Hi, we want a solar crawling bug in our science-kit range for spring: a little robot insect that a child of eight or over puts together at the kitchen table, sets down in the sun and watches walk off on six legs. Shade should stop it, which is half the lesson, and I want no batteries in the box. Building it mustn't need a screwdriver, soldering or wet glue. Children should be able to see how the motion gets to the legs. It also has to look like a bug from across a shop: big eyes, feelers, more than one colour.

In full sun the supply is 1 V and 75 mW, so it has to live on that. I'd like at least 40 mm/s on a flat table and fifty hours of running, always dry. The panel should tip by hand toward a low sun and stay where it's put over at least 60 degrees. With the panel folded down and the feelers left out, keep it within 85 mm long, 70 wide and 65 high, and under 40 g. It must pass EN 71 and ASTM F963, including the lead limits on every metal piece.

We plan on 100,000 kits a year. It sells at about $18, so the packed kit has to leave the factory at $5 or less, tooling aside. We'll have it made by a contract toy factory. They mould, blow-mould, weld, print, cut and form wire, assemble small electronics and pack. Around them are the usual suppliers of die castings, turned and headed metal, springs, pressings, foam, rubber, motors and solar cells.

**Design reasoning**

I start with how little power there is. 75 mW at 1 V has to lift the bug over its own feet at every step. At the 40 g limit it weighs 0.39 N, and everything in the drive follows from where that weight hangs.

**Six legs on 75 mW**

Real insect legs would be linkages. Even two links a leg gives three running joints each, eighteen in all, to be retained and to rub. I use three plain axles instead, with a three-spoke wheel-leg on each end that steps from foot to foot. For the legs, nothing but the axles turns in the body.

Bare spoke ends at 14.3 mm radius would put the weight 14.3 × sin 60° = 12.4 mm from the axle at each change of foot, or 4.8 mN m. A foot 10.2 mm long shortens the gap between treads to about 18 mm, so the lever falls to 9 mm and the torque to 3.5 mN m. The rise at each step falls from about 7 mm to 3.5.

The tread outline is 3 × (10 + 18) = 84 mm a turn, and I count on 80 after slip. So 40 mm/s needs 30 rpm at the axles.

For the motor I take a 6 × 12 mm coreless one, wound for 1.2 V. A common toy motor 15 mm thick would leave only 5.4 of the 20.4 mm between the flanks for the gears beside it. I estimate 0.05 mN m at 6,000 rpm on this panel. Speed allows at most 6,000 / 30 = 200:1. At 55 % efficiency over five meshes, torque needs at least 3.5 / (0.05 × 0.55) = 127:1. I choose 145:1, which gives 41 rpm and 4 mN m. A worm would save stages, but at about 30 % it leaves 0.05 × 145 × 0.3 = 2.2 mN m, short of the 3.5.

**Where the gears go**

The motor lies along the body. Its 8-tooth pinion turns a 34-tooth crown gear, and three 9:36 steps follow, so the inner ratio is 4.25 × 64 = 272. Equal steps let one compound gear serve twice. At module 0.4 a 36-tooth wheel is 14.4 mm on its pitch circle, and two short 1.5 mm shafts carry the train to the output.

The last step sits in the open on the left flank, where a child can follow it. A 15-tooth drive gear on the output shaft turns the front and middle axles through 8-tooth pinions, and an idler of the same size carries the motion on to the rear axle. That step speeds up by 15/8, hence 145. Stalled, the panel's current limits the axles to about 6 mN m, so a pinion tooth at 3.6 mm radius pushes a trapped finger with 1.7 N.

**Fitting the legs into 85 mm**

A toe sweeps about 14.6 mm. With all six legs in two planes and free to take any timing, the axles would stand over 29 mm apart and the feet alone would span 88 mm. I put the middle legs in a plane 6.7 mm further out and close the pitch to 17.5 mm. The corner toes then pass the middle hub by about 0.5 mm, whatever timing the child chooses. The price is width: 61 mm over the middle hubs.

The axles are hexagon steel wire, 2 mm across flats. The middle one stands 14.5 mm out of the body, and its leg reaches 19 mm out. If a hand slips while pushing on that leg, 10 N sideways at its end gives 190 N mm on a section of 0.83 mm³, or 230 MPa. Drawn C10C yields at about 300 MPa and stands that, so the wire must be ordered hard-drawn, not annealed; ABS, at about 40 MPa, doesn't. They turn in plain 2.5 mm holes in the shells, because six bushes would cost money and carry almost nothing.

One corner leg, with its pinion moulded on, serves all four corners. Its socket is turned 24° from the first spoke, so the same piece on the other flank steps 48° out of time with it. The feet are separate. They let the corner legs be the same left and right, although toes must trail, and they bring in the second colour. That costs eighteen push fits.

**Holding together without screws**

The body is two shells split down the middle, with five 2 mm pins in 2.1 mm sockets. Plain press fits would need tolerances that moulding can't hold cheaply. Instead each socket is loose and has three small ribs, 0.1 mm undersize, that a thumb's push crushes. Legs, feet, eye cups and the idler's ring use the same fit. The wheel on the output shaft is different: stalled, it carries 6 × 15 / 8, or over 11 mN m, on a small bore, so the factory presses it over a knurl up to a collar.

**A panel that stays where it's put**

The panel is a bought one, 34 × 21 × 2.1 mm, stuck with foam in a hinged tray. Tray and panel pull with about 1.2 mN m. Tight hinge pins would hold them only while a few hundredths of interference last. So the pins run free, and a drum on the tray bends a plastic leaf of the left shell by 0.45 mm. I estimate about 2 N from that, and 2 × (3.8 + 1.25) × 0.3 = 3 mN m of friction. Flats on the drum release the leaf at both stops, so it isn't left bent when the bug is put away on either one.

The two leads are soldered to the panel at the factory. They leave through a window in the tray and hang in a slack loop that takes the hinge's 122° of travel. From there they enter the left shell's neck, and a 1.3 mm notch pinches the two 0.7 mm leads before the motor. The wired motor has to pass the window endwise, and 7.8 × 12.6 mm lets the 6 mm can through.

**Making 39 plastic pieces a kit**

That is 3.9 million mouldings a year, so all of them are injection moulded. Shells, legs, feet and outer gears are ABS in teal and yellow, with 1.3 mm shell walls, 1° of draft outside and 0.6° on ribs and posts. The hidden gears are acetal, which runs well dry on steel. The six shafts are cold-heading steel without lead, cropped and headed from wire, then nickel plated. Turning 600,000 a year would cost more, and the usual free-cutting steel contains lead.

**Building it**

The right shell lies on its side and takes the short shafts, crown gear, motor, compound gears, output shaft, ring and feeler block, then the tray, standing up on its stop. The left shell closes over them. Everything else goes on from outside: drive gear, idler, axles, middle pinion, legs, feet and eyes. The feelers are soft covered wire, bent by hand. The outside pieces pull off again; getting at the motor means prising the shells apart.

**Check against the brief**

- Supply, 1 V and 75 mW: the panel is rated for it. That the bug walks on it isn't shown yet: my 0.05 mN m at 6,000 rpm, or 31 mW, must be measured with this motor and panel.
- No battery, and shade stops it: met, since the panel feeds the motor directly.
- Speed: I expect 80 × 41 / 60 = 55 mm/s; to be tested.
- Fifty hours: to be tested.
- Size: met, at 75 × 61 × 54 mm against 85 × 70 × 65.
- Mass: met by estimate, at about 30 g against 40, which also brings the step torque down to 2.6 mN m if both sides step together, and I expect about half of that with them out of step.
- Panel holding over 60°: I expect about 80°, from 20° to 100° of its travel; friction to be tested. Outside that it settles on the nearer stop.
- No screwdriver, soldering or wet glue: met; the panel's foam pad and the eyes are self-adhesive. Whether an eight-year-old manages it is to be tested.
- Visible drive, eyes, feelers and colours: met, with the last gears open on the left flank, 17 mm eyes, two feelers, a teal body and yellow tray and feet. The inner train shows only during building.
- EN 71 and ASTM F963: to be tested, the feelers' wire ends and the open gears above all. If the gears can hurt a finger, they need a guard. The shafts are specified free of lead; the motor, the solder and the wire still need proof.
- $5: not costed; I need the factory's prices for pieces, assembly and packing before release. One motor, plain holes for bearings, one corner leg for four places and headed shafts serve it.

Some weak spots stay open. The bug can't steer, and it sways as it walks. A right leg pushed on one flat wrong steps only 12° from its partner instead of 48°. A middle pinion that isn't seated in its leg leaves the middle legs without drive. The instructions must show the child how to check both. The hidden gears have play on their shafts, and I estimate a contact ratio only just over 1.1 at its limit. The hinge is the most fragile place: I estimate first yield at about 15 N on the raised tray's tip, which needs a test. If a child's push bends it, the tray's cross rib and buttresses must be thickened.

design.py (build123d, millimetres) builds the pieces and their assembly, and ends with product, the parts list, where each made piece names the folder of its shop programs. Its other words: bodies: what moves as one, the first standing still; joins: how the copies of a body hold; joints: a tree, each at 0 in the pose drawn; flexible: thin and springy; stops: copies that meet at the end of a range; couples: gears, screws, belts and cables; followers: pushed along until they touch; rolls: how it runs on the floor; cables: drawn only; order: each copy with the way it comes from, and how far; show: about six seconds of the product at work; along: threaded on before the wire is fixed; wobbles: wheels off centre; in_place: wound, tied or threaded where it sits; limbs: a latch, tab or flap that bends as part of its piece; yearly: how many are made in a year; spec: the ratings, loads, sizes and flows of such a product; turn: leaves its place by turning; drives: what moves each axis. Part 1 of 2:

FILE: design.py
"""Solar crawling bug: a push-together kit in which one panel and one motor turn six three-spoke wheel-legs.

Shells, gears and legs are drawn in side view: X toward the tail from the middle axle, Y up from the
line of the axles, Z out of the left flank from the seam.
"""
import functools
import math
from itertools import accumulate

from build123d import *


WALL = 1.3
DRAFT = 1
CORE_DRAFT = 0.6  # on ribs, posts and hubs
RIB = 1.0
LEAD_IN = 0.3
SLIP, PRESS = 0.1, 0.1  # a socket is SLIP larger than its pin, and PRESS smaller over its ribs, which a thumb's push crushes
# Pins and ribs are fitted in the tools to +-0.02 and the hexagon wire is h9, so the ribs always bite by 0.05 to 0.14
CRUSH_W, CRUSH_L = 0.25, 2.4
END_PLAY = 0.15

# Body
FLANK = 11.5  # half the width
FLANK_EDGE = 0.5
FLANK_STEP = 0.4  # the flat flank stands proud of the rounded head
TRUNK = [(-31.5, 25.2, 2), (-31.5, 10.5, 35), (-25.2, -7.1, 13.5), (21.9, -4.2, 3.5), (26.8, 14.6, 4.2)]  # corners and their radii
HEAD = [  # a point of the outline at the seam, and where the surface from it runs out into the flank
    ((-6, 27), (-7, 18)), ((-13.5, 30.9), (-14, 20.8)), ((-21, 34.8), (-20.5, 22.2)), ((-28.3, 36.5), (-26, 22.9)),
    ((-34, 35.3), (-28.8, 22.7)), ((-38.1, 31.8), (-30, 21.8)), ((-40.3, 26.6), (-30.4, 20.3)), ((-40.9, 20.9), (-30.5, 18)),
    ((-40.2, 14.4), (-30.4, 14)), ((-38, 8.4), (-29.5, 8.8)), ((-34.2, 2.4), (-27.6, 3.4)), ((-29.6, -2.4), (-24.8, -1.2)),
    ((-24, -5.6), (-21, -4)), ((-18, -7.2), (-16.5, -5.2)), ((-10.6, -7.6), (-10.3, -5.3)), ((2, -6.8), (1.8, -4.5)),
    ((13, -5.9), (12.5, -3.8)), ((18.2, -5.1), (17.4, -3.1)), ((21.2, -3.3), (19.4, -1.8)),
]
HEAD_SWEEP, HEAD_FULLNESS = 80, 0.9  # degrees of a quarter oval from the seam to the flank; 1 would be an ellipse
NAPE = [(-10.9, 32.5), (-5.3, 18.1), (30, 11.5), (30, 36), (-10.9, 36)]  # the head ends here, behind the hinge
EYE_AT = (-28.8, 30.1)
EYE_FLOOR = 5.2
EYE_SOCKET_R = 10.3
EYE_PEG_D, EYE_PEG_L, EYE_PEG_CORE = 3.5, 3.2, 1.3
POSTS = [(-34, 19), (-17.3, 25), (2.4, 5.3), (19.5, 8.5), (8.75, -0.4)]  # pins and sockets that join the shells
POST_D, SOCKET_POST_D, PIN_D, PIN_L = 2.5, 3.8, 2.0, 3.0

# Hinge and tray, the tray from its hinge axis
HINGE_AT = (-10.9, 27)
BARREL_R = 2.3
BARREL_HALF = 5.55
LUG_END, LUG_EDGE, LUG_CORE_D = 11.1, 0.8, 2.3
HINGE_PIN_D, HINGE_PIN_END, HINGE_HOLE = 2.5, 9, 2.65
# A leaf of the left shell lies under the barrel. As the tray rises, a drum on its right cheek bends the leaf down by 0.45: 2 N, which gives 3 mN m of
# friction against the 1.2 of tray and panel. At either stop a flat of the drum frees the leaf, so that it takes no set in store
LEAF_W, LEAF_T, LEAF_AHEAD, LEAF_DROP, LEAF_ROOT, LEAF_TIP, LEAF_ROOM = 4, 1.6, 0.8, 3.35, 8.1, -5.4, 1.25
DRUM_R, DRUM_W, DRUM_FLAT, DRUM_FRONT = 3.8, 1.5, 3.3, 3.45
HINGE_GAP = 0.3
NOTCH_SLOPE = 20
LEAD_SLOT = (-10.5, 20.7, 4.2, 4.3, 3.6)  # in the left shell: front, bottom, length, height, width
LEAD_GRIP_AT, LEAD_GRIP_W, LEAD_GRIP_DEPTH = (0, 16.6), 1.3, 1.2  # a notched rib pinches both leads side by side
TRAY_SLOPE = 15
TRAY_LIFT = 122
TRAY_TOP, TRAY_WALL, CHEEK, CROSS_RIB = 1.3, 1.1, 2, 2.6
TRAY_FRONT, TRAY_REAR, TRAY_END = 2.8, 44, 47.2
TRAY_HALF_FRONT, TRAY_HALF_REAR = 13.5, 12.4
SKIRT_START, SKIRT_FRONT, SKIRT_REAR, SKIRT_FLARE = 5.9, -4.5, -2.3, 3.1
BRIDGE_END, BRIDGE_TOP = 5, 1.6
BUTTRESS_END, BUTTRESS_UNDER, RECESS_BLEND = 8, -4.2, 2  # stiffen the cross rib against a push on the upper stop
RECESS_FRONT, RECESS_L, RECESS_W, RECESS_FLOOR = 5.5, 36.3, 22.8, -1.3
TRAY_UNDER = RECESS_FLOOR - 1.2
WINDOW_L, WINDOW_W, EJECTOR_D = 10.6, 12.6, 4

# Solar panel
PANEL_L, PANEL_W = 34, 21
PANEL_AT = 24.5
PAD_L, PAD_W, PAD_T, PAD_AT = 24, 14, 1, 28.6
BOARD_T, BOARD_CORNER = 0.8, 0.5
POTTING_T, POTTING_EDGE = 1.3, 1  # clear epoxy, 1.1 deep over the cells
CELL_L, CELL_W, CELL_T, CELL_GAP = 31.6, 8.5, 0.2, 0.3  # each of two strips, which the board joins in series
BUS_AT, BUS_W, FINGERS, FINGER_PITCH, FINGER_L, FINGER_W, FINGER_PROUD = -15, 1.2, 5, 1.8, 28.5, 0.2, 0.04
LEAD_PAD_AT, LEAD_PAD_Y, SOLDER_D, SOLDER_T = -13.5, 3.5, 2.6, 0.9  # solder joints on the back of the board, over the tray's window
LEAD_D = 0.7

# Eyes and antennae
CUP_R, CUP_CENTRE, CUP_LIP, CUP_HUB_D = 10, 8.9, 1.0, 5.7
CUP_LEDGE_R, CUP_RIBS = 7.7, 6  # a ledge and ribs carry the eye's card
EYE_D, EYE_SEAT, EYE_CARD, EYE_DOME, EYE_FILM, PUPIL_D = 17, 8.7, 0.5, 3.3, 0.25, 11
ANTENNA_D = 0.6  # soft copper wire in a PVC skin: it comes straight, is threaded through the block, and is then bent by hand
ANTENNA_AT, ANTENNA_LEAN, ANTENNA_HALF = (-32.2, 36), 24, 1.7
BLOCK_L, BLOCK_W, BLOCK_T, BLOCK_DEPTH = 6.7, 4.5, 2.5, 2.5
WIRE_HOLE, HOOK_L, HOOK_R = 0.8, 2, 0.7  # each wire's end is hooked into a groove under the block
LEFT_ANTENNA = [(-44, 51, 2.5, 40), (-51, 62, 3, 30), (-58.5, 68.5, 3.5, 15), (-69, 70.3, 4, 0.9), (-61.5, 62.3, 6, 12),
                (-55.5, 60.3, 8, 9), (-49, 61, 9.5, 8), (-39.5, 67.3, 11, 8), (-30.5, 68, 13, 0)]  # corners and bend radii
RIGHT_ANTENNA = [(-49, 53, -2.5, 25), (-55, 64, -3.5, 40), (-59.3, 73, -4.5, 1.8), (-64.3, 69.5, -6, 1.4), (-60.3, 66, -6.5, 2),
                 (-62.5, 62, -7, 4), (-61.7, 53.9, -9, 10), (-56.2, 45.5, -12.5, 4), (-61.5, 32.9, -17.6, 0)]

# Axles, legs and feet
AXLE_PITCH = 17.5
AXLE_AF, AXLE_HOLE, AXLE_CHAMFER, AXLE_L, LONG_AXLE_L = 2, 2.5, 0.4, 37, 52
AXLE_BOSS_D, AXLE_BOSS_END = 4.6, 8.5
HUB_START = FLANK + 0.3
CORNER_PLANE, MIDDLE_PLANE = 20, 26.7  # middles of the spokes
HUB_D, HUB_NOSE, HUB_EDGE, HUB_CORE_D = 4.7, 3.8, 0.7, 2.4
HEX_GRIP, HEX_RIB_L = 7, 4
HEX_TURN = 24  # of the socket against the first spoke: it times the right legs against the left
SPOKES, SPOKE_W, SPOKE_DEPTH, SPOKE_R, SPOKE_PARTING = 3, 2.4, 3.8, 9.7, -1.3
PEG_D, PEG_L, KEY_W, KEY_DEPTH = 2.3, 2.9, 1.3, 1.7
GATE_ROOM = 0.6  # beyond the peg's end, for the stub that is left where the leg is cut from its sprue
FOOT_L, FOOT_W, HEEL, FOOT_EDGE = 10.2, 4.6, 4.6, 0.5
SOLE_R, TOE_ROOT, TOE_UNDER, TOE_OVER = 14.3, 2.1, 1.0, 2.6
DOG_W, DOG_SPAN, DOG_L, DOG_TURN = 2, 4.6, 2, 13
LEG_ANGLE = 90  # of the front left leg's first spoke
AXLE_HEIGHT, SWAY, NOD = 13.9, 2.3, 1.1

# Gears: module, teeth, profile shift, tooth thinning, addendum, dedendum; 20 degree involutes
PRESSURE_ANGLE = 20
SIDE_GEAR = (0.9, 15, 0.15, 0.14, 1.0, 1.25)
LEG_PINION = (0.9, 8, 0.1, 0.14, 1.0, 1.25)
WHEEL = (0.4, 36, 0, 0.06, 1.2, 1.25)
PINION = (0.4, 9, 0.45, 0.05, 0.8, 1.5)
MOTOR_PINION = (0.4, 8, 0.3, 0.05, 0.85, 1.25)
CROWN_TEETH, CROWN_INNER, CROWN_OUTER, CROWN_BACKLASH = 34, 6.6, 7.6, 0.1
GEAR_RISE = 6
GEAR_START, GEAR_T, GEAR_DISH_D, GEAR_DISH, GEAR_BOSS_D = 14, 2.4, 9.2, 0.8, 5
LEG_PINION_TURN = 27.5  # of a tooth against the first spoke
MIDDLE_PINION_END = 16.9
SHANK_D, SHANK_END, SHANK_CORE, IDLER_HOLE, IDLER_BEARING_END = 4, -1.2, 2.2, 4.25, 2.4
RING_D, RING_L = 6.6, 5
OUTPUT_AT, IDLER_AT = (-AXLE_PITCH / 2, GEAR_RISE), (AXLE_PITCH / 2, GEAR_RISE)
OUTPUT_SHAFT_D, OUTPUT_SHAFT_L, OUTPUT_SHAFT_END = 2.4, 27, 15.1  # round, with a hexagon end for the drive gear
OUTPUT_COLLAR_D, OUTPUT_COLLAR_T, KNURL_D, KNURL_BORE = 3.8, 1.2, 2.5, 2.42  # the works presses the wheel over the knurl, up to the collar
OUTPUT_BOSS_END, OUTPUT_GUIDE_END = 9.6, 3.8  # left and right; the long right boss stands the shaft upright for closing
OUTPUT_CAP_D, OUTPUT_CAP_END = 5.1, 13.1

# Hidden train: crown and second compound gear on the first shaft, first compound gear on the second
CENTRES = 9.2  # play moves them by 0.1 either way: the contact ratio stays over 1.1 and the tips clear by 0.04
FIRST_WAY, SECOND_WAY = 145, 205  # from the output to the first shaft, and on to the second
SHAFT_D, SHAFT_L, SHAFT_START, SHAFT_BOSS_D, SHAFT_HOLE, GEAR_BORE = 1.5, 16, -6.6, 3.6, 1.5, 1.6  # the shafts seat in tapered holes
WHEEL_T, COMPOUND_L, SHROUD_D, SHROUD_END = 1.2, 4.8, 4.8, 2  # a shroud backs the pinion's teeth where they don't mesh
CROWN_BACK, CROWN_ROOT, CROWN_TIP, CROWN_PINION_END = -3.25, -2.25, -1.35, 1.6
CROWN_SEAT, CROWN_COLLAR_D = 0.05, 2.8  # its teeth push the crown back onto its boss
FIRST_WHEEL, SECOND_WHEEL, OUTPUT_WHEEL, OUTPUT_WHEEL_T, OUTPUT_HUB_D = -0.6, 2.7, 5.2, 1.4, 4.4
MOTOR_D, MOTOR_L, MOTOR_SHAFT_D, MOTOR_SHAFT_L, MOTOR_NOSE_D, MOTOR_NOSE_L = 6, 12, 0.8, 4, 2.2, 0.5  # coreless motor 6 x 12
MOTOR_FACE, MOTOR_PINION_L, MOTOR_PINION_BORE = 9.4, 2.8, 0.76
MOTOR_PINION_START = MOTOR_SHAFT_L - MOTOR_PINION_L  # pressed flush with the shaft's end, so that its gate's stub clears the motor's nose
SADDLES, SADDLE_T = (3.5, 10), 1.2  # behind the motor's face, in both shells
JAW_RISE, MOTOR_PINCH, MOTOR_PLAY = 1.2, 0.09, 0.05  # the right saddles reach past the seam and grip the can, the left ones back it


def toward(point, distance, angle):
    return point[0] + distance * math.cos(math.radians(angle)), point[1] + distance * math.sin(math.radians(angle))


def bearing(start, end):
    return math.degrees(math.atan2(end[1] - start[1], end[0] - start[0]))


def slope(degrees):
    return math.tan(math.radians(degrees))


FRONT_AT, MIDDLE_AT, REAR_AT = AXLES = [(-AXLE_PITCH, 0), (0, 0), (AXLE_PITCH, 0)]
FIRST_AT = toward(OUTPUT_AT, CENTRES, FIRST_WAY)
SECOND_AT = toward(FIRST_AT, CENTRES, SECOND_WAY)
MOTOR_AT = toward(FIRST_AT, MOTOR_FACE, 0)
LUG_START = BARREL_HALF + END_PLAY
HINGE_FLOOR = HINGE_PIN_END + LEAD_IN
LEAF_AT = (HINGE_AT[0] - LEAF_AHEAD, HINGE_AT[1] - LEAF_DROP - LEAF_T / 2)
DRUM_WALL_AT = (HINGE_AT[0] - DRUM_R - HINGE_GAP, LEAF_AT[1])
OUTPUT_HUB_END = OUTPUT_BOSS_END - END_PLAY - OUTPUT_COLLAR_T
INNER_FLANK = FLANK - WALL
RING_END = IDLER_BEARING_END - 2 * END_PLAY
ANTENNA_FRAME = Location((*ANTENNA_AT, 0), (0, 0, ANTENNA_LEAN))  # Y runs out along the wires
FROM_ZERO = (Align.CENTER, Align.CENTER, Align.MIN)


# Outlines that several pieces share

def rounded_outline(corners):
    with BuildSketch() as outline:
        Polygon(*[corner[:2] for corner in corners], align=None)
        for x, y, radius in corners:
            fillet(outline.vertices().sort_by_distance((x, y, 0))[0], radius)
    return outline.sketch


def half_tooth(gear, radius, inset=0):
    """Half the angle that a tooth takes up at this radius, in degrees."""
    module, teeth, shift, thinning = gear[:4]
    pitch = module * teeth / 2
    base = pitch * math.cos(math.radians(PRESSURE_ANGLE))
    thickness = module * (math.pi / 2 + 2 * shift * slope(PRESSURE_ANGLE)) - thinning - 2 * inset
    roll = math.acos(min(base / radius, 1))
    return math.degrees(thickness / (2 * pitch) + slope(PRESSURE_ANGLE) - math.radians(PRESSURE_ANGLE) - math.tan(roll) + roll)


def gear_outline(gear, inset=0, turn=0):
    """A spur gear with one tooth at the angle turn; inset shrinks it all round, for draft."""
    module, teeth, shift, _, addendum, dedendum = gear
    pitch = module * teeth / 2
    tip, root = pitch + module * (addendum + shift) - inset, pitch - module * (dedendum - shift) - inset
    foot = max(root, pitch * math.cos(math.radians(PRESSURE_ANGLE)))
    radii = (root, foot, (2 * foot + tip) / 3, tip)
    with BuildSketch() as outline:
        with BuildLine():
            for tooth in range(teeth):
                middle = turn + 360 * tooth / teeth
                up, down = ([toward((0, 0), r, middle + side * half_tooth(gear, r, inset)) for r in radii] for side in (-1, 1))
                for flank in (up, down):
                    ThreePointArc(*flank[1:])
                    if foot > root:
                        Line(*flank[:2])
                Line(up[-1], down[-1])
                Line(down[0], toward((0, 0), root, middle + 360 / teeth - half_tooth(gear, root, inset)))
        make_face()
    return outline.sketch


def hex_outline(across_flats, turn=0):
    with BuildSketch() as outline:
        RegularPolygon(across_flats / 2, 6, major_radius=False, rotation=turn)
    return outline.sketch


def crush_ribs(at, size, start, end, turn=0, hexagon=False):
    """Three ribs along Z that grip a round pin of this size, or three flats of a hexagon."""
    with BuildPart() as ribs:
        with BuildSketch(Plane((*at, start))):
            with PolarLocations(size / 2, 3, turn):
                Rectangle(2 * LEAD_IN, CRUSH_W)
            if hexagon:
                RegularPolygon((size - PRESS) / 2, 6, major_radius=False, rotation=turn + 30, mode=Mode.SUBTRACT)
            else:
                Circle((size - PRESS) / 2, mode=Mode.SUBTRACT)
        extrude(amount=end - start)
    return ribs.part


def hex_socket(depth, turn=0, grip=HEX_RIB_L):
    """The socket for a hexagon axle, from its mouth at z = 0 upward, with a lead-in, and ribs at its floor."""
    with BuildPart() as socket:
        extrude(hex_outline(AXLE_AF + SLIP, turn), depth)
        add(crush_ribs((0, 0), AXLE_AF, depth - grip, depth, turn + 30, hexagon=True), mode=Mode.SUBTRACT)
        Cone((AXLE_HOLE + SLIP) / 2, AXLE_AF / 2 - 0.2, 2 * LEAD_IN, align=FROM_ZERO)
    return socket.part


def post(at, diameter, end, root=FLANK - WALL / 2):
    """A drafted post that stands on the inside of the flank and ends at this distance from the seam."""
    with BuildPart() as pillar:
        with Locations((*at, end)):
            Cone(diameter / 2, diameter / 2 + (root - end) * slope(CORE_DRAFT), root - end, align=FROM_ZERO)
    return pillar.part


def bore(at, diameter, mouth, floor, taper=0):
    """A round hole along Z with a lead-in at its mouth. A deep one has this diameter at its floor and opens by taper."""
    depth = abs(floor - mouth)
    radius = diameter / 2 + depth * slope(taper)
    with BuildPart() as hole:
        with BuildSketch(Plane((*at, mouth), x_dir=(1, 0, 0), z_dir=(0, mouth - floor, 0))):
            Polygon((0, 0), (radius + LEAD_IN, 0), (radius, LEAD_IN), (diameter / 2, depth), (0, depth), align=None)
        revolve(axis=Axis((*at, 0), (0, 0, 1)))
    return hole.part


def core_hole(at, diameter, mouth, floor):
    """A drafted hole that only takes the mass out of a post or shank."""
    depth = abs(floor - mouth)
    with BuildPart() as hole:
        with Locations(Plane((*at, mouth), z_dir=(0, 0, floor - mouth))):
            Cone(diameter / 2, diameter / 2 - depth * slope(DRAFT), depth, align=FROM_ZERO)
    return hole.part


# Shells

def head_section(step, inset):
    """The head's outline, step degrees round from the seam, inset under the skin."""
    (cos, sin), (last_cos, last_sin) = toward((0, 0), 1, step), toward((0, 0), 1, HEAD_SWEEP)
    height = (FLANK - FLANK_STEP - inset) * (sin / last_sin) ** HEAD_FULLNESS
    share = (1 - cos ** HEAD_FULLNESS) / (1 - last_cos ** HEAD_FULLNESS)
    points = []
    for seam, flank in HEAD:
        way = (Vector(flank) - Vector(seam)).normalized()
        start, end = Vector(seam) + way * inset, Vector(flank) + way * inset / 2
        points.append(start + (end - start) * share + way * height * slope(DRAFT) + Vector(0, 0, height))
    knots = [0, *accumulate(math.dist(a, b) for (a, _), (b, _) in zip(HEAD, HEAD[1:]))]
    return Face(Wire([Edge.make_spline(points, parameters=knots), Edge.make_line(points[-1], points[0])]))


def notch_outline(grow=0):
    """The notch between the lugs, in which the tray's barrel turns. The top of its front wall leans, as a flat stop for the tray's bridge."""
    radius, lean = BARREL_R + HINGE_GAP + grow, TRAY_LIFT - TRAY_SLOPE - 90
    rise = (radius - (BRIDGE_TOP + grow) / math.cos(math.radians(lean))) / slope(lean)
    with BuildSketch() as notch:
        with BuildLine():
            front, low = toward(HINGE_AT, radius, 180), toward(HINGE_AT, radius, 270 - NOTCH_SLOPE)
            rear, knee = toward(low, 3 * BARREL_R, -NOTCH_SLOPE), toward(front, rise, 90)
            top = toward(knee, 2 * BARREL_R, 90 + lean)
            RadiusArc(front, low, -radius)
            Polyline(low, rear, (rear[0], top[1]), top, knee, front)
        make_face()
    return notch.sketch


def drafted(outline, height, angle, start=0):
    """A prism on an outline in the XY plane, which narrows by angle on its way up."""
    with BuildPart() as prism:
        extrude(outline.moved(Pos(Z=start)), height - start, dir=(0, 0, 1))
        draft([face for face in prism.faces() if abs(face.normal_at().Z) < 0.5], Plane.XY, angle)
    return prism.part


@functools.cache
def body_form(inset):
    """Half the body as one solid: its skin at inset 0, the room inside at inset WALL."""
    with BuildSketch() as side:
        add(rounded_outline(TRUNK))
        if inset:
            offset(amount=-inset)
    with BuildSketch() as nape:
        Polygon(*NAPE, align=None)
        if inset:
            offset(amount=inset, kind=Kind.INTERSECTION)
    with BuildPart() as head:
        loft([head_section(HEAD_SWEEP * k / 6, inset) for k in range(7)])
        add(drafted(nape.sketch, FLANK + 1, -DRAFT, -1), mode=Mode.SUBTRACT)
    with BuildPart() as form:
        add(drafted(side.sketch, FLANK - inset, DRAFT))
        if not inset:
            fillet(form.edges().group_by(Axis.Z)[-1], FLANK_EDGE)
        add(head.part)
        with BuildPart(mode=Mode.SUBTRACT):
            with Locations((*EYE_AT, EYE_FLOOR + CUP_CENTRE)):
                Sphere(EYE_SOCKET_R + inset, rotation=(0, 0, 90))
            split(bisect_by=Plane.XY.offset(EYE_FLOOR - inset))
    return form.part


def notch():
    return drafted(notch_outline(), LUG_START, CORE_DRAFT)


def drum_room():
    """The opening under the barrel, in which the drum turns over the leaf."""
    front, top = DRUM_WALL_AT[0], HINGE_AT[1] + DRUM_R * math.sin(math.radians(TRAY_SLOPE)) + HINGE_GAP
    rear, bottom = LEAF_AT[0] + LEAF_W / 2 + LEAF_ROOM, LEAF_AT[1] - LEAF_T / 2 - LEAF_ROOM
    with BuildSketch() as room:
        Polygon((front, top), (front, bottom), (rear, bottom), (rear, top), align=None)
    return drafted(room.sketch, LUG_START, CORE_DRAFT)


def leaf_pocket():
    """Frees the leaf down to its root; in the right shell it only cores out the wall."""
    with BuildSketch() as pocket:
        with Locations(LEAF_AT):
            RectangleRounded(LEAF_W + 2 * LEAF_ROOM, LEAF_T + 2 * LEAF_ROOM, RIB)
    return drafted(pocket.sketch, LEAF_ROOT, CORE_DRAFT)


def antenna_slot():
    with BuildPart() as slot:
        with BuildSketch(ANTENNA_FRAME * Plane.XZ):
            SlotCenterToCenter(2 * ANTENNA_HALF, RIB, rotation=90)
        extrude(amount=1.5 * WALL, both=True)
    return slot.part


def lead_slot():
    front, bottom, length, height, width = LEAD_SLOT
    with BuildSketch() as slot:
        with Locations((front, bottom)):
            Rectangle(length, height, align=Align.MIN)
    return drafted(slot.sketch, width, CORE_DRAFT)


def saddle(place, width, end):
    """A rib across the motor, this far behind its face."""
    with BuildPart() as rib:
        with BuildSketch(Plane.XY.offset(end)):
            with Locations(toward(MOTOR_AT, place, 0)):
                Rectangle(SADDLE_T, width)
        extrude(amount=FLANK - WALL / 2 - end, taper=-CORE_DRAFT)
    return rib.part


def shell_half(post_d):
    """What both shells have, drawn as the left one."""
    with BuildSketch() as pocket:  # holds the antenna block
        with Locations(ANTENNA_FRAME * Pos(0, -BLOCK_DEPTH - BLOCK_T - SLIP)):
            with Locations((0, -RIB)):
                Rectangle(BLOCK_W + 2 * SLIP + 2 * RIB, RIB + BLOCK_T + BLOCK_DEPTH, align=(Align.CENTER, Align.MIN))
            Rectangle(BLOCK_W + 2 * SLIP, BLOCK_T + 2 * SLIP, align=(Align.CENTER, Align.MIN), mode=Mode.SUBTRACT)
            with Locations((0, BLOCK_T)):
                Rectangle(BLOCK_W - 1.6, 2 * BLOCK_DEPTH, align=(Align.CENTER, Align.MIN), mode=Mode.SUBTRACT)
    with BuildPart() as room:
        add(body_form(WALL))
        add(drafted(notch_outline(WALL), FLANK, -CORE_DRAFT), mode=Mode.SUBTRACT)
        extrude(pocket.sketch.moved(Pos(Z=RIB)), FLANK, dir=(0, 0, 1), mode=Mode.SUBTRACT)
        add([post(at, post_d, 0) for at in POSTS], mode=Mode.SUBTRACT)
        with BuildSketch():
            with Locations(toward(LEAD_GRIP_AT, LEAD_GRIP_W / 2 + RIB, -90)):
                Rectangle(RIB, 3 * WALL, align=(Align.CENTER, Align.MIN))
            with Locations(toward(DRUM_WALL_AT, WALL, 180)):  # a web in front of the drum carries the tray's upper stop
                Rectangle(3 * WALL, FLANK, align=Align.MIN)
        extrude(amount=FLANK, taper=-CORE_DRAFT, mode=Mode.SUBTRACT)
    with BuildPart() as lug:
        with BuildSketch(Plane.XY.offset(LUG_START)):
            with Locations(HINGE_AT):
                Circle(BARREL_R)
        extrude(amount=LUG_END - LUG_START, taper=DRAFT)
        fillet(lug.edges().group_by(Axis.Z)[-1], LUG_EDGE)
    with BuildPart() as peg:
        with Locations((*EYE_AT, EYE_FLOOR)):
            Cylinder(EYE_PEG_D / 2, EYE_PEG_L, align=FROM_ZERO)
        chamfer(peg.edges().group_by(Axis.Z)[-1], LEAD_IN)
        add(core_hole(EYE_AT, EYE_PEG_CORE, EYE_FLOOR + EYE_PEG_L, EYE_FLOOR), mode=Mode.SUBTRACT)
    with BuildPart() as half:
        add(body_form(0))
        add(room.part, mode=Mode.SUBTRACT)
        add([notch(), drum_room(), leaf_pocket(), antenna_slot()], mode=Mode.SUBTRACT)
        add([lug.part, peg.part, saddle(MOTOR_L + SADDLE_T / 2 + END_PLAY, MOTOR_D / 2, MOTOR_D / 3)])
        add(bore(HINGE_AT, HINGE_HOLE, LUG_START, HINGE_FLOOR), mode=Mode.SUBTRACT)
        add(core_hole(HINGE_AT, LUG_CORE_D, FLANK, HINGE_FLOOR), mode=Mode.SUBTRACT)
        add([post(at, AXLE_BOSS_D, AXLE_BOSS_END) for at in AXLES])
        add([bore(at, AXLE_HOLE, FLANK, AXLE_BOSS_END) for at in AXLES], mode=Mode.SUBTRACT)
    return half.part


def make_left_shell():
    shaft_floor = SHAFT_START + SHAFT_L + LEAD_IN
    with BuildPart() as pins:
        with Locations(*POSTS):
            Cylinder(PIN_D / 2, PIN_L, align=(Align.CENTER, Align.CENTER, Align.MAX))
        chamfer(pins.edges().group_by(Axis.Z)[0], LEAD_IN)
    with BuildPart() as leaf:
        with BuildSketch(Plane((*LEAF_AT, LEAF_TIP))):
            Rectangle(LEAF_W, LEAF_T)
        extrude(amount=FLANK - LEAF_TIP, taper=-CORE_DRAFT)
        chamfer(leaf.edges().group_by(Axis.Z)[0].sort_by(Axis.Y)[-1], 2 * LEAD_IN)
        with BuildPart(mode=Mode.SUBTRACT):  # its root ends in the wall of the head
            with Locations(LEAF_AT):
                Box(2 * LEAF_W, 2 * LEAF_W, 2 * FLANK, align=FROM_ZERO)
            add(body_form(WALL / 2), mode=Mode.SUBTRACT)
            split(bisect_by=Plane.XY.offset(LEAF_ROOT))
    with BuildPart() as cradle:  # backs the motor's can at both ends, clear of the output gear
        add([saddle(place, MOTOR_D + RIB, JAW_RISE + LEAD_IN) for place in SADDLES])
        with Locations(Location((*MOTOR_AT, 0), (0, 90, 0))):
            Cylinder(MOTOR_D / 2 + MOTOR_PLAY, MOTOR_L, align=FROM_ZERO, mode=Mode.SUBTRACT)
        add(core_hole(OUTPUT_AT, WHEEL[0] * (WHEEL[1] + 2 * WHEEL[4]) + RIB, 0, FLANK), mode=Mode.SUBTRACT)
    with BuildPart() as shell:
        add(shell_half(POST_D))
        add(lead_slot(), mode=Mode.SUBTRACT)
        add([pins.part, leaf.part, cradle.part])
        for at, wheel in ((FIRST_AT, SECOND_WHEEL), (SECOND_AT, FIRST_WHEEL)):  # bosses of the short shafts
            add(post(at, SHAFT_BOSS_D, wheel + COMPOUND_L + END_PLAY))
            add(bore(at, SHAFT_HOLE, wheel + COMPOUND_L + END_PLAY, shaft_floor, CORE_DRAFT), mode=Mode.SUBTRACT)
        add(post(OUTPUT_AT, AXLE_BOSS_D, OUTPUT_BOSS_END))
        add(bore(OUTPUT_AT, AXLE_HOLE, OUTPUT_BOSS_END, FLANK), mode=Mode.SUBTRACT)
        add(post(IDLER_AT, IDLER_HOLE + 2 * RIB, IDLER_BEARING_END))
        add(bore(IDLER_AT, IDLER_HOLE, FLANK, IDLER_BEARING_END, CORE_DRAFT), mode=Mode.SUBTRACT)
    return shell.part


def make_right_shell():
    boss_end, ring_seat, socket_floor = CROWN_SEAT - CROWN_BACK, RING_L - RING_END + END_PLAY, PIN_L + 2 * END_PLAY
    with BuildPart() as rest:  # carries the first compound gear, clear of the crown
        with BuildSketch(Plane.XY.offset(END_PLAY - FIRST_WHEEL)):
            with Locations(Location((*toward(SECOND_AT, SHAFT_D / 2 + LEAD_IN + RIB / 2, SECOND_WAY), 0), (0, 0, SECOND_WAY))):
                Rectangle(RIB, 2 * RIB)
        extrude(amount=FLANK - WALL / 2 - END_PLAY + FIRST_WHEEL, taper=-CORE_DRAFT)
    with BuildPart() as cap:
        with Locations((*OUTPUT_AT, FLANK)):
            Cone(OUTPUT_CAP_D / 2, OUTPUT_CAP_D / 2 - 0.05, OUTPUT_CAP_END - FLANK, align=FROM_ZERO)
        fillet(cap.edges().group_by(Axis.Z)[-1], LEAD_IN)
    with BuildPart() as spigot:  # centres the idler's ring
        with Locations((*IDLER_AT, END_PLAY - SHANK_END)):
            Cylinder((SHANK_D - 0.25) / 2, ring_seat - END_PLAY + SHANK_END, align=FROM_ZERO)
        chamfer(spigot.edges().group_by(Axis.Z)[0], LEAD_IN)
        add(post(IDLER_AT, RING_D - 1, ring_seat))
        add(core_hole(IDLER_AT, PIN_D, 0, INNER_FLANK), mode=Mode.SUBTRACT)
    with BuildPart() as cradle:  # grips the motor's can at both ends
        add([saddle(place, MOTOR_D + 2 * WALL, -JAW_RISE) for place in SADDLES])
        with BuildSketch(Plane.YZ.shift_origin((0, MOTOR_AT[1], 0)).offset(MOTOR_AT[0])):
            Circle(MOTOR_D / 2)
            Rectangle(MOTOR_D, MOTOR_D, align=(Align.CENTER, Align.MAX))
            Rectangle(MOTOR_D - MOTOR_PINCH, 2 * MOTOR_D, mode=Mode.INTERSECT)
            with Locations((0, -JAW_RISE)):
                Trapezoid(MOTOR_D + 2 * LEAD_IN, 2 * LEAD_IN, 50, align=(Align.CENTER, Align.MIN))
        extrude(amount=MOTOR_L, mode=Mode.SUBTRACT)
    with BuildPart() as shell:
        add(shell_half(SOCKET_POST_D))
        add(cradle.part)
        with Locations(LEAD_GRIP_AT):
            Box(2 * RIB, LEAD_GRIP_W, 2 * LEAD_GRIP_DEPTH, mode=Mode.SUBTRACT)
        for at in POSTS:
            add(bore(at, PIN_D + SLIP, 0, socket_floor), mode=Mode.SUBTRACT)
            add(core_hole(at, PIN_D - 2 * PRESS, socket_floor, AXLE_BOSS_END), mode=Mode.SUBTRACT)
            add(crush_ribs(at, PIN_D, socket_floor - CRUSH_L, socket_floor))
        add([rest.part, cap.part, spigot.part, saddle(-SADDLE_T / 2 - END_PLAY, MOTOR_D / 2, -CROWN_ROOT)])
        add([post(FIRST_AT, SHAFT_BOSS_D, boss_end), post(SECOND_AT, SHAFT_BOSS_D, boss_end + LEAD_IN)])
        for at, mouth in ((FIRST_AT, boss_end), (SECOND_AT, boss_end + LEAD_IN)):
            add(bore(at, SHAFT_HOLE, mouth, -SHAFT_START, CORE_DRAFT), mode=Mode.SUBTRACT)
        add(post(OUTPUT_AT, AXLE_BOSS_D, OUTPUT_GUIDE_END))
        add(bore(OUTPUT_AT, AXLE_HOLE, OUTPUT_GUIDE_END, OUTPUT_SHAFT_L - OUTPUT_SHAFT_END + END_PLAY), mode=Mode.SUBTRACT)
        mirror(about=Plane.XY, mode=Mode.REPLACE)
    return shell.part


# Tray and solar panel

def tray_hood(inset, top):
    """The flared hood, inset under its skin, from the height top down past the rim."""
    sections = []
    for z in (SKIRT_FRONT - 1, top):
        drop = TRAY_TOP - z
        flare = SKIRT_FLARE * drop / (TRAY_TOP - SKIRT_FRONT) - 1.1 * inset
        rear = TRAY_REAR + (TRAY_END - TRAY_REAR) * drop / (TRAY_TOP - SKIRT_REAR) - 1.4 * inset
        narrowing = (TRAY_HALF_FRONT - TRAY_HALF_REAR) / (TRAY_REAR - TRAY_FRONT)
        wide, narrow = (TRAY_HALF_FRONT + flare - narrowing * (x - TRAY_FRONT) for x in (0, rear))
        corner = 0.9 - inset / 2
        sections.append(rounded_outline([(0, -wide, corner), (rear, -narrow, corner), (rear, narrow, corner), (0, wide, corner)]).moved(Pos(Z=z)))
    with BuildPart() as hood:
        loft(sections, ruled=True)
        if not inset:
            fillet(hood.edges().group_by(Axis.Z)[-1], FLANK_EDGE)
    return hood.part


def tray_side():
    """The tray's side view: front edge, the slope that clears the nape, and the rim."""
    rim = (SKIRT_REAR - SKIRT_FRONT) / (TRAY_END - SKIRT_START)
    return [(TRAY_FRONT, 2 * TRAY_TOP), (TRAY_FRONT, 0), (SKIRT_START, SKIRT_FRONT), (TRAY_END + 5, SKIRT_REAR + 5 * rim), (TRAY_END + 5, 2 * TRAY_TOP)]


def barrel_hollow():
    radius, rear, roof = BARREL_R - TRAY_WALL, RECESS_FRONT - CROSS_RIB, TRAY_TOP - TRAY_WALL + 0.1
    with BuildPart() as hollow:
        with BuildSketch(Plane.XZ):
            Circle(radius)
            Polygon((-radius, 0), (-radius - 0.1, -2 * BARREL_R), (rear + 0.1, -2 * BARREL_R), (rear, roof), (0, roof), align=None)
        extrude(amount=BARREL_HALF - CHEEK, both=True)
    return hollow.part


def make_tray():
    middle = RECESS_FRONT + RECESS_L / 2
    with BuildPart() as under:
        add(tray_hood(TRAY_WALL, TRAY_TOP - TRAY_WALL))
        with BuildSketch(Plane.XY.offset(TRAY_UNDER)):
            with Locations((middle, 0)):
                RectangleRounded(RECESS_L + 2 * RIB, RECESS_W + 2 * RIB, 1.2)
            with Locations((RECESS_FRONT + 0.2, 0)):
                Rectangle(CROSS_RIB, RECESS_W - 2 * RIB, align=(Align.MAX, Align.CENTER))  # carries the barrel
        extrude(amount=TRAY_TOP - TRAY_UNDER, mode=Mode.SUBTRACT)
        with BuildSketch(Plane.XY.offset(BUTTRESS_UNDER)):  # from the cheeks out to the skirts; the leads pass between
            for side, align in ((1, Align.MIN), (-1, Align.MAX)):
                with Locations((BUTTRESS_END, side * (BARREL_HALF - CHEEK + LEAD_IN))):
                    Rectangle(BUTTRESS_END - TRAY_FRONT - LEAD_IN, TRAY_HALF_FRONT, align=(Align.MAX, align))
        extrude(amount=TRAY_TOP - BUTTRESS_UNDER, taper=-DRAFT, mode=Mode.SUBTRACT)
    with BuildPart() as barrel:
        with BuildSketch(Plane.XZ):
            Circle(BARREL_R)
            Polygon((0, -BARREL_R), (RECESS_FRONT - RIB / 2, -BARREL_R), (RECESS_FRONT - RIB / 2, TRAY_TOP / 2), (BRIDGE_END, TRAY_TOP / 2),
                    (BRIDGE_END, BRIDGE_TOP), (0, BRIDGE_TOP), align=None)
        extrude(amount=BARREL_HALF, both=True)
    with BuildPart() as drum:
        with BuildSketch(Plane.XZ.offset(-BARREL_HALF)):
            Circle(DRUM_R)
            Trapezoid(2 * DRUM_FRONT, DRUM_R, 90 - DRAFT, rotation=180, align=(Align.CENTER, Align.MIN), mode=Mode.INTERSECT)
            with Locations(Location(toward((0, 0), DRUM_FLAT, 270 + TRAY_SLOPE), TRAY_SLOPE)):
                Rectangle(2 * DRUM_R, DRUM_R, align=(Align.CENTER, Align.MAX), mode=Mode.SUBTRACT)
        extrude(amount=DRUM_W)
    with BuildPart() as recess:
        with BuildSketch(Plane.XY.offset(RECESS_FLOOR)):
            with Locations((middle, 0)):
                RectangleRounded(RECESS_L, RECESS_W, 0.4)
        extrude(amount=TRAY_TOP - RECESS_FLOOR, taper=-DRAFT)
        with BuildSketch(Plane.XY.offset(TRAY_UNDER)):
            with Locations((RECESS_FRONT + WINDOW_L, 0)):
                RectangleRounded(RECESS_FRONT + WINDOW_L - BUTTRESS_END - LEAD_IN, WINDOW_W, RIB, align=(Align.MAX, Align.CENTER))
        extrude(amount=2 * TRAY_WALL, both=True)
        with BuildSketch(Plane.XZ.shift_origin((RECESS_FRONT, 0, RECESS_FLOOR))):
            Polygon((RECESS_BLEND, 0), (-RIB, RECESS_BLEND + RIB), (-RIB, 0), align=None)
        extrude(amount=RECESS_W, both=True, mode=Mode.SUBTRACT)
    with BuildPart() as pins:
        Cylinder(HINGE_PIN_D / 2, 2 * HINGE_PIN_END, rotation=(90, 0, 0))
        chamfer(pins.edges().filter_by(GeomType.CIRCLE), LEAD_IN)
        Box(HINGE_PIN_D, 2 * BARREL_HALF - TRAY_WALL, HINGE_PIN_D, mode=Mode.SUBTRACT)
    with BuildPart() as tray:
        add(tray_hood(0, TRAY_TOP))
        add(under.part, mode=Mode.SUBTRACT)
        with BuildSketch(Plane.XZ):
            Polygon(*tray_side(), align=None)
        extrude(amount=2 * TRAY_HALF_FRONT, both=True, mode=Mode.INTERSECT)
        add([barrel.part, drum.part, pins.part])
        add([barrel_hollow(), recess.part], mode=Mode.SUBTRACT)
        with Locations((middle + EJECTOR_D / 3, 0, TRAY_UNDER)):
            with GridLocations(RECESS_L / 2 - EJECTOR_D, RECESS_W - EJECTOR_D, 3, 2):
                Cylinder(EJECTOR_D / 2, 0.2, mode=Mode.SUBTRACT)  # lands for the ejector pins
    return tray.part


def make_foam_pad():
    with BuildPart() as pad:
        with BuildSketch():
            RectangleRounded(PAD_L, PAD_W, 0.5)
        extrude(amount=PAD_T)
    return pad.part


def make_panel_board():
    with BuildPart() as board:
        with BuildSketch():
            RectangleRounded(PANEL_L, PANEL_W, BOARD_CORNER)
        extrude(amount=BOARD_T)
    return board.part


def cell_outlines():
    with BuildSketch() as strips:
        with GridLocations(0, CELL_W + CELL_GAP, 1, 2):
            Rectangle(CELL_L, CELL_W)
    return strips.sketch


def make_cell_potting():
    with BuildPart() as potting:
        with BuildSketch():
            RectangleRounded(PANEL_L, PANEL_W, BOARD_CORNER + 0.6)
        extrude(amount=POTTING_T)
        fillet(potting.edges().group_by(Axis.Z)[-1], POTTING_EDGE)
        extrude(cell_outlines(), CELL_T, mode=Mode.SUBTRACT)
    return potting.part


def make_solar_cell():
    with BuildPart() as cells:
        extrude(cell_outlines(), CELL_T)
        add(make_cell_conductors(), mode=Mode.SUBTRACT)
    return cells.part


def make_cell_conductors():
    """Each strip's bus and fingers, and the leads' solder joints under the board."""
    with BuildPart() as conductors:
        with BuildSketch(Plane.XY.offset(CELL_T / 2)):
            with Locations((BUS_AT, CELL_GAP / 2)):
                Rectangle(BUS_W, CELL_W - FINGER_W, align=(Align.CENTER, Align.MIN))
                with Locations(*[(0, FINGER_W + k * FINGER_PITCH) for k in range(FINGERS)]):
                    Rectangle(FINGER_L, FINGER_W, align=(Align.MIN, Align.CENTER))
        extrude(amount=CELL_T / 2 + FINGER_PROUD)
        with Locations((LEAD_PAD_AT, LEAD_PAD_Y, -BOARD_T - SOLDER_T)):
            Cone(SOLDER_D / 4, SOLDER_D / 2, SOLDER_T, align=FROM_ZERO)
        mirror(about=Plane.XZ)
    return conductors.part


# Eyes and antennae

def make_eye_cup():
    mouth, inner = EYE_D / 2 + END_PLAY, CUP_R - WALL
    with BuildPart() as ribs:
        with BuildSketch(Plane.XY.offset(EYE_SEAT)):
            with PolarLocations(CUP_R / 2 + RIB, CUP_RIBS):
                Rectangle(CUP_R - 2 * RIB - LEAD_IN, RIB)
        extrude(amount=WALL / 2 - EYE_SEAT, taper=-CORE_DRAFT)
        with Locations((0, 0, CUP_CENTRE)):
            Sphere(CUP_R - WALL / 2, rotation=(0, 0, 180 / CUP_RIBS), mode=Mode.INTERSECT)
    with BuildPart() as cup:
        with BuildSketch(Plane.XZ):
            with BuildLine():
                flat, equator = (math.sqrt(CUP_R ** 2 - CUP_CENTRE ** 2), 0), (CUP_R, CUP_CENTRE)
                lip, floor = (CUP_R - CUP_LIP, CUP_CENTRE + CUP_LIP), (math.sqrt(inner ** 2 - (CUP_CENTRE - WALL) ** 2), WALL)
                seat = (CUP_LEDGE_R - 0.1, CUP_CENTRE - math.sqrt(inner ** 2 - (CUP_LEDGE_R - 0.1) ** 2))
                RadiusArc(flat, equator, -CUP_R)
                RadiusArc(equator, lip, -CUP_LIP)
                Polyline(lip, (mouth + 0.1, lip[1]), (mouth, EYE_SEAT), (CUP_LEDGE_R, EYE_SEAT), seat)
                RadiusArc(seat, floor, inner)
                Polyline(floor, (CUP_HUB_D / 2 + 0.1, WALL), (CUP_HUB_D / 2, EYE_SEAT), (0, EYE_SEAT), (0, 0), flat)
            make_face()
        revolve(axis=Axis.Z)
        add(ribs.part)
        add(bore((0, 0), EYE_PEG_D + SLIP, 0, EYE_SEAT), mode=Mode.SUBTRACT)
        add(crush_ribs((0, 0), EYE_PEG_D, LEAD_IN, LEAD_IN + CRUSH_L))
    return cup.part


def make_eye_card():
    with BuildPart() as card:
        Cylinder(EYE_D / 2, EYE_CARD, align=FROM_ZERO)
    return card.part


def make_eye_dome():
    with BuildPart() as dome:
        with BuildSketch(Plane.XZ.shift_origin((0, 0, EYE_CARD))):
            Ellipse(EYE_D / 2, EYE_DOME)
            Ellipse(EYE_D / 2 - EYE_FILM, EYE_DOME - EYE_FILM, mode=Mode.SUBTRACT)
            Rectangle(EYE_D, EYE_D, align=Align.MIN, mode=Mode.INTERSECT)
        revolve(axis=Axis.Z)
    return dome.part


def make_pupil():
    with BuildPart() as pupil:
        Cylinder(PUPIL_D / 2, EYE_FILM, align=FROM_ZERO)
    return pupil.part


def wire_passage(side):
    """A hole up through the block, and the groove under it in which the wire's hook lies."""
    with BuildPart() as passage:
        with Locations((0, side * ANTENNA_HALF, 0)):
            Cylinder(WIRE_HOLE / 2 + LEAD_IN, WIRE_HOLE, align=FROM_ZERO)
            Box(BLOCK_W / 2, WIRE_HOLE, WIRE_HOLE, align=(Align.MIN, Align.CENTER, Align.MIN))
        add(bore((0, side * ANTENNA_HALF), WIRE_HOLE, WIRE_HOLE, BLOCK_T))
    return passage.part


def make_antenna_block():
    with BuildPart() as block:
        with BuildSketch():
            Circle(BLOCK_L / 2)
            Rectangle(BLOCK_W, BLOCK_L, mode=Mode.INTERSECT)
        extrude(amount=BLOCK_T)
        add([wire_passage(side) for side in (-1, 1)], mode=Mode.SUBTRACT)
    return block.part


def antenna_corners(side):
    """The wire's corners and bend radii, from the end of its hook to its tip."""
    under = WIRE_HOLE / 2 - BLOCK_DEPTH - BLOCK_T
    root = [(HOOK_L, under, 0), (0, under, HOOK_R), (0, 4, 10)]
    rooted = [((ANTENNA_FRAME * Pos(x, y, side * ANTENNA_HALF)).position, radius) for x, y, radius in root]
    return rooted + [(Vector(x, y, z), radius) for x, y, z, radius in (LEFT_ANTENNA if side > 0 else RIGHT_ANTENNA)]


def antenna_path(side):
    """Straights and bends in turn."""
    corners = antenna_corners(side)
    with BuildLine() as path:
        reached = corners[0][0]
        for (before, _), (corner, radius), (after, _) in zip(corners, corners[1:], corners[2:]):
            coming, going = (corner - before).normalized(), (after - corner).normalized()
            leg = radius * slope(coming.get_angle(going) / 2)
            Line(reached, corner - coming * leg)
            TangentArc(corner - coming * leg, reached := corner + going * leg, tangent=coming)
        Line(reached, corners[-1][0])
    return path.wire()


def antenna(side):
    path, ((end, _), (bend, _), *_) = antenna_path(side), antenna_corners(side)
    with BuildPart() as wire:
        with BuildSketch(Plane(end, z_dir=bend - end)):
            Circle(ANTENNA_D / 2)
        sweep(path=path)
    return wire.part


def make_left_antenna():
    return antenna(1)


def make_right_antenna():
    return antenna(-1)


# Legs and feet, from the middle of the spokes, the first spoke along X

def leg(hub_start, axle_end):
    half, lean = SPOKE_W / 2, slope(DRAFT) * (SPOKE_DEPTH / 2 - SPOKE_PARTING)
    under = SPOKE_PARTING + SPOKE_DEPTH / 2
    with BuildPart() as spoke:
        with BuildSketch(Plane.YZ) as section:
            Polygon((-half + under / 1.5, -SPOKE_DEPTH / 2), (half - under / 1.5, -SPOKE_DEPTH / 2), (half, SPOKE_PARTING), (half - lean, SPOKE_DEPTH / 2),
                    (lean - half, SPOKE_DEPTH / 2), (-half, SPOKE_PARTING), align=None)
            fillet(section.vertices().group_by(Axis.Y)[-1], 0.7)
        extrude(amount=SPOKE_R)
        with BuildSketch(Plane.YZ.offset(SPOKE_R)):
            Circle(PEG_D / 2)
            Rectangle(KEY_W, KEY_DEPTH, align=(Align.CENTER, Align.MAX))
        extrude(amount=PEG_L - LEAD_IN)
        extrude(spoke.faces().sort_by(Axis.X)[-1], LEAD_IN, taper=35)
    with BuildPart() as wheel:
        with BuildSketch(Plane.XY.offset(SPOKE_PARTING)) as hub:
            Circle(HUB_D / 2)
        extrude(hub.sketch, HUB_NOSE - SPOKE_PARTING, taper=CORE_DRAFT)
        extrude(hub.sketch, SPOKE_PARTING - hub_start, dir=(0, 0, -1), taper=CORE_DRAFT)
        fillet(wheel.edges().group_by(Axis.Z)[-1], HUB_EDGE)
        with PolarLocations(0, SPOKES):
            add(spoke.part)
        add(core_hole((0, 0), HUB_CORE_D, HUB_NOSE, axle_end + RIB), mode=Mode.SUBTRACT)
    return wheel.part


def make_corner_leg():
    hub_start, axle_end, pinion_start = HUB_START - CORNER_PLANE, AXLE_L / 2 - CORNER_PLANE, GEAR_START - CORNER_PLANE
    narrowing = (SPOKE_PARTING - pinion_start) * slope(CORE_DRAFT)
    with BuildPart() as corner:
        add(leg(hub_start, axle_end))
        loft([gear_outline(LEG_PINION, inset, LEG_PINION_TURN).moved(Pos(Z=z)) for inset, z in ((narrowing, pinion_start), (0, SPOKE_PARTING))], ruled=True)
        with Locations((0, 0, hub_start)):
            add(hex_socket(axle_end - hub_start, HEX_TURN), mode=Mode.SUBTRACT)
    return corner.part


def make_left_middle_leg():
    hub_start, axle_end = MIDDLE_PINION_END - MIDDLE_PLANE, LONG_AXLE_L / 2 - MIDDLE_PLANE
    with BuildPart() as middle:
        add(leg(hub_start, axle_end))
        with Locations((0, 0, hub_start)):
            add(hex_socket(axle_end - hub_start, HEX_TURN), mode=Mode.SUBTRACT)
            Box(2 * HUB_D, DOG_W + END_PLAY, DOG_L + END_PLAY, align=FROM_ZERO, mode=Mode.SUBTRACT)  # takes the pinion's dogs
    return middle.part


def make_right_middle_leg():
    hub_start, axle_end = HUB_START - MIDDLE_PLANE, LONG_AXLE_L / 2 - MIDDLE_PLANE
    with BuildPart() as middle:
        add(leg(hub_start, axle_end))
        add(bore((0, 0), AXLE_HOLE, hub_start, axle_end - HEX_GRIP, CORE_DRAFT), mode=Mode.SUBTRACT)
        with Locations((0, 0, axle_end - HEX_GRIP)):
            add(hex_socket(HEX_GRIP, HEX_TURN), mode=Mode.SUBTRACT)
    return middle.part


def instep():
    """The side of the foot that faces the hub, from behind the heel to beyond the toe."""
    toe = HEEL / 2 - FOOT_L
    with BuildLine() as line:
        FilletPolyline((0, HEEL), (0, -HEEL / 2), (TOE_ROOT, -HEEL / 2 - 0.2), (TOE_UNDER, toe + FOOT_EDGE), (TOE_UNDER + 0.6, toe - 0.2),
                       radius=1.5 * FOOT_EDGE)
    return line.wire()

def keyhole(side):
    """The socket for a spoke's peg; the slot for its key faces the body, and a well in its floor takes the stub of the leg's gate."""
    depth = PEG_L + END_PLAY
    with BuildPart() as socket:
        with BuildSketch(Plane.YZ):
            Circle((PEG_D + SLIP) / 2)
            with Locations((0, -side * FOOT_W / 3)):
                Rectangle(KEY_W + SLIP, 2 * FOOT_W / 3)
        extrude(amount=depth)
        with Locations(Plane.YZ):
            add(crush_ribs((0, 0), PEG_D, depth - CRUSH_L, depth, 90 * side), mode=Mode.SUBTRACT)
            Cone(PEG_D / 2 + LEAD_IN, PEG_D / 2 - LEAD_IN, 2 * LEAD_IN, align=FROM_ZERO)
            Cylinder((PEG_D - PRESS) / 2, PEG_L + GATE_ROOM, align=FROM_ZERO)
    return socket.part


def foot(side):
    """From the spoke's shoulder: X out along the spoke, the toe toward -Y."""
    sole, inner = SOLE_R - SPOKE_R, instep()
    heel, toe = sorted((inner @ 0, inner @ 1), key=lambda point: -point.Y)
    with BuildPart() as shoe:
        with BuildSketch(Plane.YZ):
            with Locations((HEEL / 2 - FOOT_L / 2, 0)):
                RectangleRounded(FOOT_L, FOOT_W, 0.8)
        extrude(amount=sole + 1, taper=DRAFT)
        with BuildSketch():
            with BuildLine():
                add(inner)
                tread = ThreePointArc((TOE_OVER, toe.Y), (sole, -1), (sole - 0.6, heel.Y))
                Line(toe, tread @ 0)
                Line(tread @ 1, heel)
            make_face()
        extrude(amount=FOOT_W, both=True, mode=Mode.INTERSECT)
        fillet(shoe.faces().filter_by(GeomType.CYLINDER).sort_by(SortBy.AREA)[-1].edges(), FOOT_EDGE)
        add(keyhole(side), mode=Mode.SUBTRACT)
    return shoe.part


def make_left_foot():
    return foot(1)


def make_right_foot():
    return foot(-1)


# Gears on the left flank, from their inner faces

def side_gear(collar_d):
    with BuildPart() as gear:
        extrude(gear_outline(SIDE_GEAR), GEAR_T)
        with Locations((0, 0, GEAR_T - GEAR_DISH)):
            Cone(GEAR_DISH_D / 2 - 0.2, GEAR_DISH_D / 2, GEAR_DISH, align=FROM_ZERO, mode=Mode.SUBTRACT)
            Cone(GEAR_BOSS_D / 2, GEAR_BOSS_D / 2 - 0.5, GEAR_DISH, align=FROM_ZERO)
        with Locations((0, 0, HUB_START - GEAR_START)):
            Cone(collar_d / 2 - 0.05, collar_d / 2, GEAR_START - HUB_START, align=FROM_ZERO)
    return gear.part


def make_drive_gear():
    with BuildPart() as gear:
        add(side_gear(HUB_D))
        with Locations((0, 0, HUB_START - GEAR_START)):
            add(hex_socket(OUTPUT_SHAFT_END - HUB_START, grip=CRUSH_L + LEAD_IN), mode=Mode.SUBTRACT)
    return gear.part


def make_idler_gear():
    end, seat = SHANK_END - GEAR_START, RING_END - GEAR_START
    with BuildPart() as gear:
        with Locations((0, 0, end)):
            Cylinder(SHANK_D / 2, seat - end, align=FROM_ZERO)
        chamfer(gear.edges().group_by(Axis.Z)[0], LEAD_IN)
        add(post((0, 0), SHANK_D, seat, 0))
        add(side_gear(SHANK_D + WALL))
        add(core_hole((0, 0), SHANK_CORE, end, 0), mode=Mode.SUBTRACT)
    return gear.part


def make_retaining_ring():
    with BuildPart() as ring:
        Cone(RING_D / 2, RING_D / 2 - RING_L * slope(DRAFT), RING_L, align=FROM_ZERO)
        add([bore((0, 0), SHANK_D + SLIP, mouth, RING_L / 2) for mouth in (0, RING_L)], mode=Mode.SUBTRACT)
        add(crush_ribs((0, 0), SHANK_D, LEAD_IN, RING_L - LEAD_IN))
    return ring.part


def make_middle_pinion():
    length = MIDDLE_PINION_END - GEAR_START
    with BuildPart() as pinion:
        with BuildSketch(Plane.XY.offset(length)):
            Rectangle(2 * DOG_SPAN, DOG_W, rotation=DOG_TURN)
            Circle(DOG_SPAN / 2, mode=Mode.INTERSECT)
        extrude(amount=DOG_L)
        chamfer(pinion.edges().group_by(Axis.Z)[-1], LEAD_IN)
        extrude(gear_outline(LEG_PINION), length)
        with Locations((0, 0, HUB_START - GEAR_START)):
            Cone(HUB_D / 2 - 0.05, HUB_D / 2, GEAR_START - HUB_START, align=FROM_ZERO)
        add(bore((0, 0), AXLE_HOLE - 0.1, HUB_START - GEAR_START, length), mode=Mode.SUBTRACT)
        with Locations(Location((0, 0, length), (0, 0, DOG_TURN))):
            Box(AXLE_HOLE - 0.1, 2 * DOG_W, DOG_L, align=FROM_ZERO, mode=Mode.SUBTRACT)
    return pinion.part


# Hidden train, each wheel from its right-hand face

def crown_tooth_section(radius):
    """At each radius a crown tooth is the rack that the motor's pinion rolls on there."""
    module, teeth = MOTOR_PINION[:2]
    rolling = radius * teeth / CROWN_TEETH
    lean = math.tan(math.acos(module * teeth / 2 * math.cos(math.radians(PRESSURE_ANGLE)) / rolling))
    half = math.pi * radius / CROWN_TEETH - rolling * math.radians(half_tooth(MOTOR_PINION, rolling)) - CROWN_BACKLASH / 2
    root, tip = ((half - (z + rolling) * lean, z - CROWN_BACK) for z in (CROWN_ROOT - 0.1, CROWN_TIP))
    with BuildSketch(Plane.YZ.offset(radius)) as section:
        Polygon((-root[0], root[1]), root, tip, (-tip[0], tip[1]), align=None)
    return section.sketch


def make_crown_gear():
    with BuildPart() as tooth:
        loft([crown_tooth_section(radius) for radius in (CROWN_INNER, CROWN_OUTER)], ruled=True)
    with BuildPart() as crown:
        Cylinder(CROWN_OUTER + 0.1, CROWN_ROOT - CROWN_BACK, align=FROM_ZERO)
        with PolarLocations(0, CROWN_TEETH):
            add(tooth.part)
        extrude(gear_outline(PINION), CROWN_PINION_END - CROWN_BACK)
        Cylinder(CROWN_COLLAR_D / 2, SECOND_WHEEL - END_PLAY - CROWN_BACK, align=FROM_ZERO)  # collar under the second compound gear
        add(bore((0, 0), GEAR_BORE, 0, SECOND_WHEEL - CROWN_BACK), mode=Mode.SUBTRACT)
    return crown.part


def make_compound_gear():
    with BuildPart() as gear:
        extrude(gear_outline(WHEEL), WHEEL_T)
        extrude(gear_outline(PINION), COMPOUND_L)
        Cylinder(SHROUD_D / 2, SHROUD_END, align=FROM_ZERO)
        add(bore((0, 0), GEAR_BORE, 0, COMPOUND_L), mode=Mode.SUBTRACT)
    return gear.part


def make_output_gear():
    length = OUTPUT_HUB_END - OUTPUT_WHEEL
    with BuildPart() as gear:
        extrude(gear_outline(WHEEL), OUTPUT_WHEEL_T)
        Cone(OUTPUT_HUB_D / 2, OUTPUT_HUB_D / 2 - length * slope(DRAFT), length, align=FROM_ZERO)
        add(bore((0, 0), KNURL_BORE, length, 0), mode=Mode.SUBTRACT)
    return gear.part


def make_motor_pinion():
    with BuildPart() as pinion:
        extrude(gear_outline(MOTOR_PINION), MOTOR_PINION_L)
        Cylinder(MOTOR_PINION_BORE / 2, MOTOR_PINION_L, align=FROM_ZERO, mode=Mode.SUBTRACT)
        Cone(MOTOR_SHAFT_D / 2 + 0.1, MOTOR_SHAFT_D / 2 - 0.1, LEAD_IN, align=FROM_ZERO, mode=Mode.SUBTRACT)
    return pinion.part


def hex_shaft(length):
    with BuildPart() as shaft:
        Cylinder(AXLE_HOLE / 2, length)
        chamfer(shaft.edges().filter_by(GeomType.CIRCLE), AXLE_CHAMFER)
        extrude(hex_outline(AXLE_AF), length / 2, both=True, mode=Mode.INTERSECT)
    return shaft.part


def make_axle():
    return hex_shaft(AXLE_L)


def make_long_axle():
    return hex_shaft(LONG_AXLE_L)


def output_shaft_profile():
    """Radius and height from the seam, from the right end to the left: journal, knurled seat, collar, journal."""
    start, radius, collar_end = OUTPUT_SHAFT_END - OUTPUT_SHAFT_L, OUTPUT_SHAFT_D / 2, OUTPUT_HUB_END + OUTPUT_COLLAR_T
    return [(0, start), (radius - LEAD_IN, start), (radius, start + LEAD_IN), (radius, OUTPUT_WHEEL - LEAD_IN), (KNURL_D / 2, OUTPUT_WHEEL),
            (KNURL_D / 2, OUTPUT_HUB_END), (OUTPUT_COLLAR_D / 2, OUTPUT_HUB_END), (OUTPUT_COLLAR_D / 2, collar_end), (radius, collar_end),
            (radius, OUTPUT_SHAFT_END - AXLE_CHAMFER), (radius - AXLE_CHAMFER, OUTPUT_SHAFT_END), (0, OUTPUT_SHAFT_END)]


def make_output_shaft():
    with BuildPart() as shaft:
        with BuildSketch(Plane.XZ):
            Polygon(*output_shaft_profile(), align=None)
        revolve(axis=Axis.Z)
        with BuildSketch(Plane.XY.offset(FLANK)):
            Circle(OUTPUT_SHAFT_D)
            add(hex_outline(AXLE_AF), mode=Mode.SUBTRACT)
        extrude(amount=OUTPUT_SHAFT_END - FLANK, mode=Mode.SUBTRACT)
    return shaft.part


def make_short_shaft():
    with BuildPart() as shaft:
        Cylinder(SHAFT_D / 2, SHAFT_L, align=FROM_ZERO)
        chamfer(shaft.edges().filter_by(GeomType.CIRCLE), LEAD_IN)
    return shaft.part


def make_motor_can():
    with BuildPart() as can:
        Cylinder(MOTOR_D / 2, MOTOR_L, align=(Align.CENTER, Align.CENTER, Align.MAX))
        fillet(can.edges().group_by(Axis.Z)[-1], 0.4)
        Cylinder(MOTOR_NOSE_D / 2, MOTOR_NOSE_L, align=FROM_ZERO)
        with Locations((0, 0, -MOTOR_L)):
            Cylinder(MOTOR_D / 2 - 0.5, 0.8, mode=Mode.SUBTRACT)  # the rear cap lies inside the rim
        with Locations((0, 0, MOTOR_NOSE_L)):
            Hole(MOTOR_SHAFT_D / 2 + 0.03, MOTOR_L - 1.5)
    return can.part


def make_motor_shaft():
    with BuildPart() as shaft:
        with Locations((0, 0, MOTOR_SHAFT_L)):
            Cylinder(MOTOR_SHAFT_D / 2, MOTOR_SHAFT_L + MOTOR_L - 3, align=(Align.CENTER, Align.CENTER, Align.MAX))
        chamfer(shaft.edges().group_by(Axis.Z)[-1], 0.1)
    return shaft.part


# Places

SIDE = Location((0, 0, AXLE_HEIGHT), (90 + SWAY, 0, NOD))
TRAY = SIDE * Location((*HINGE_AT, 0), (-90, TRAY_SLOPE, 0))
PANEL = TRAY * Pos(PANEL_AT, 0, RECESS_FLOOR + PAD_T)
CELL = PANEL * Pos(Z=BOARD_T)
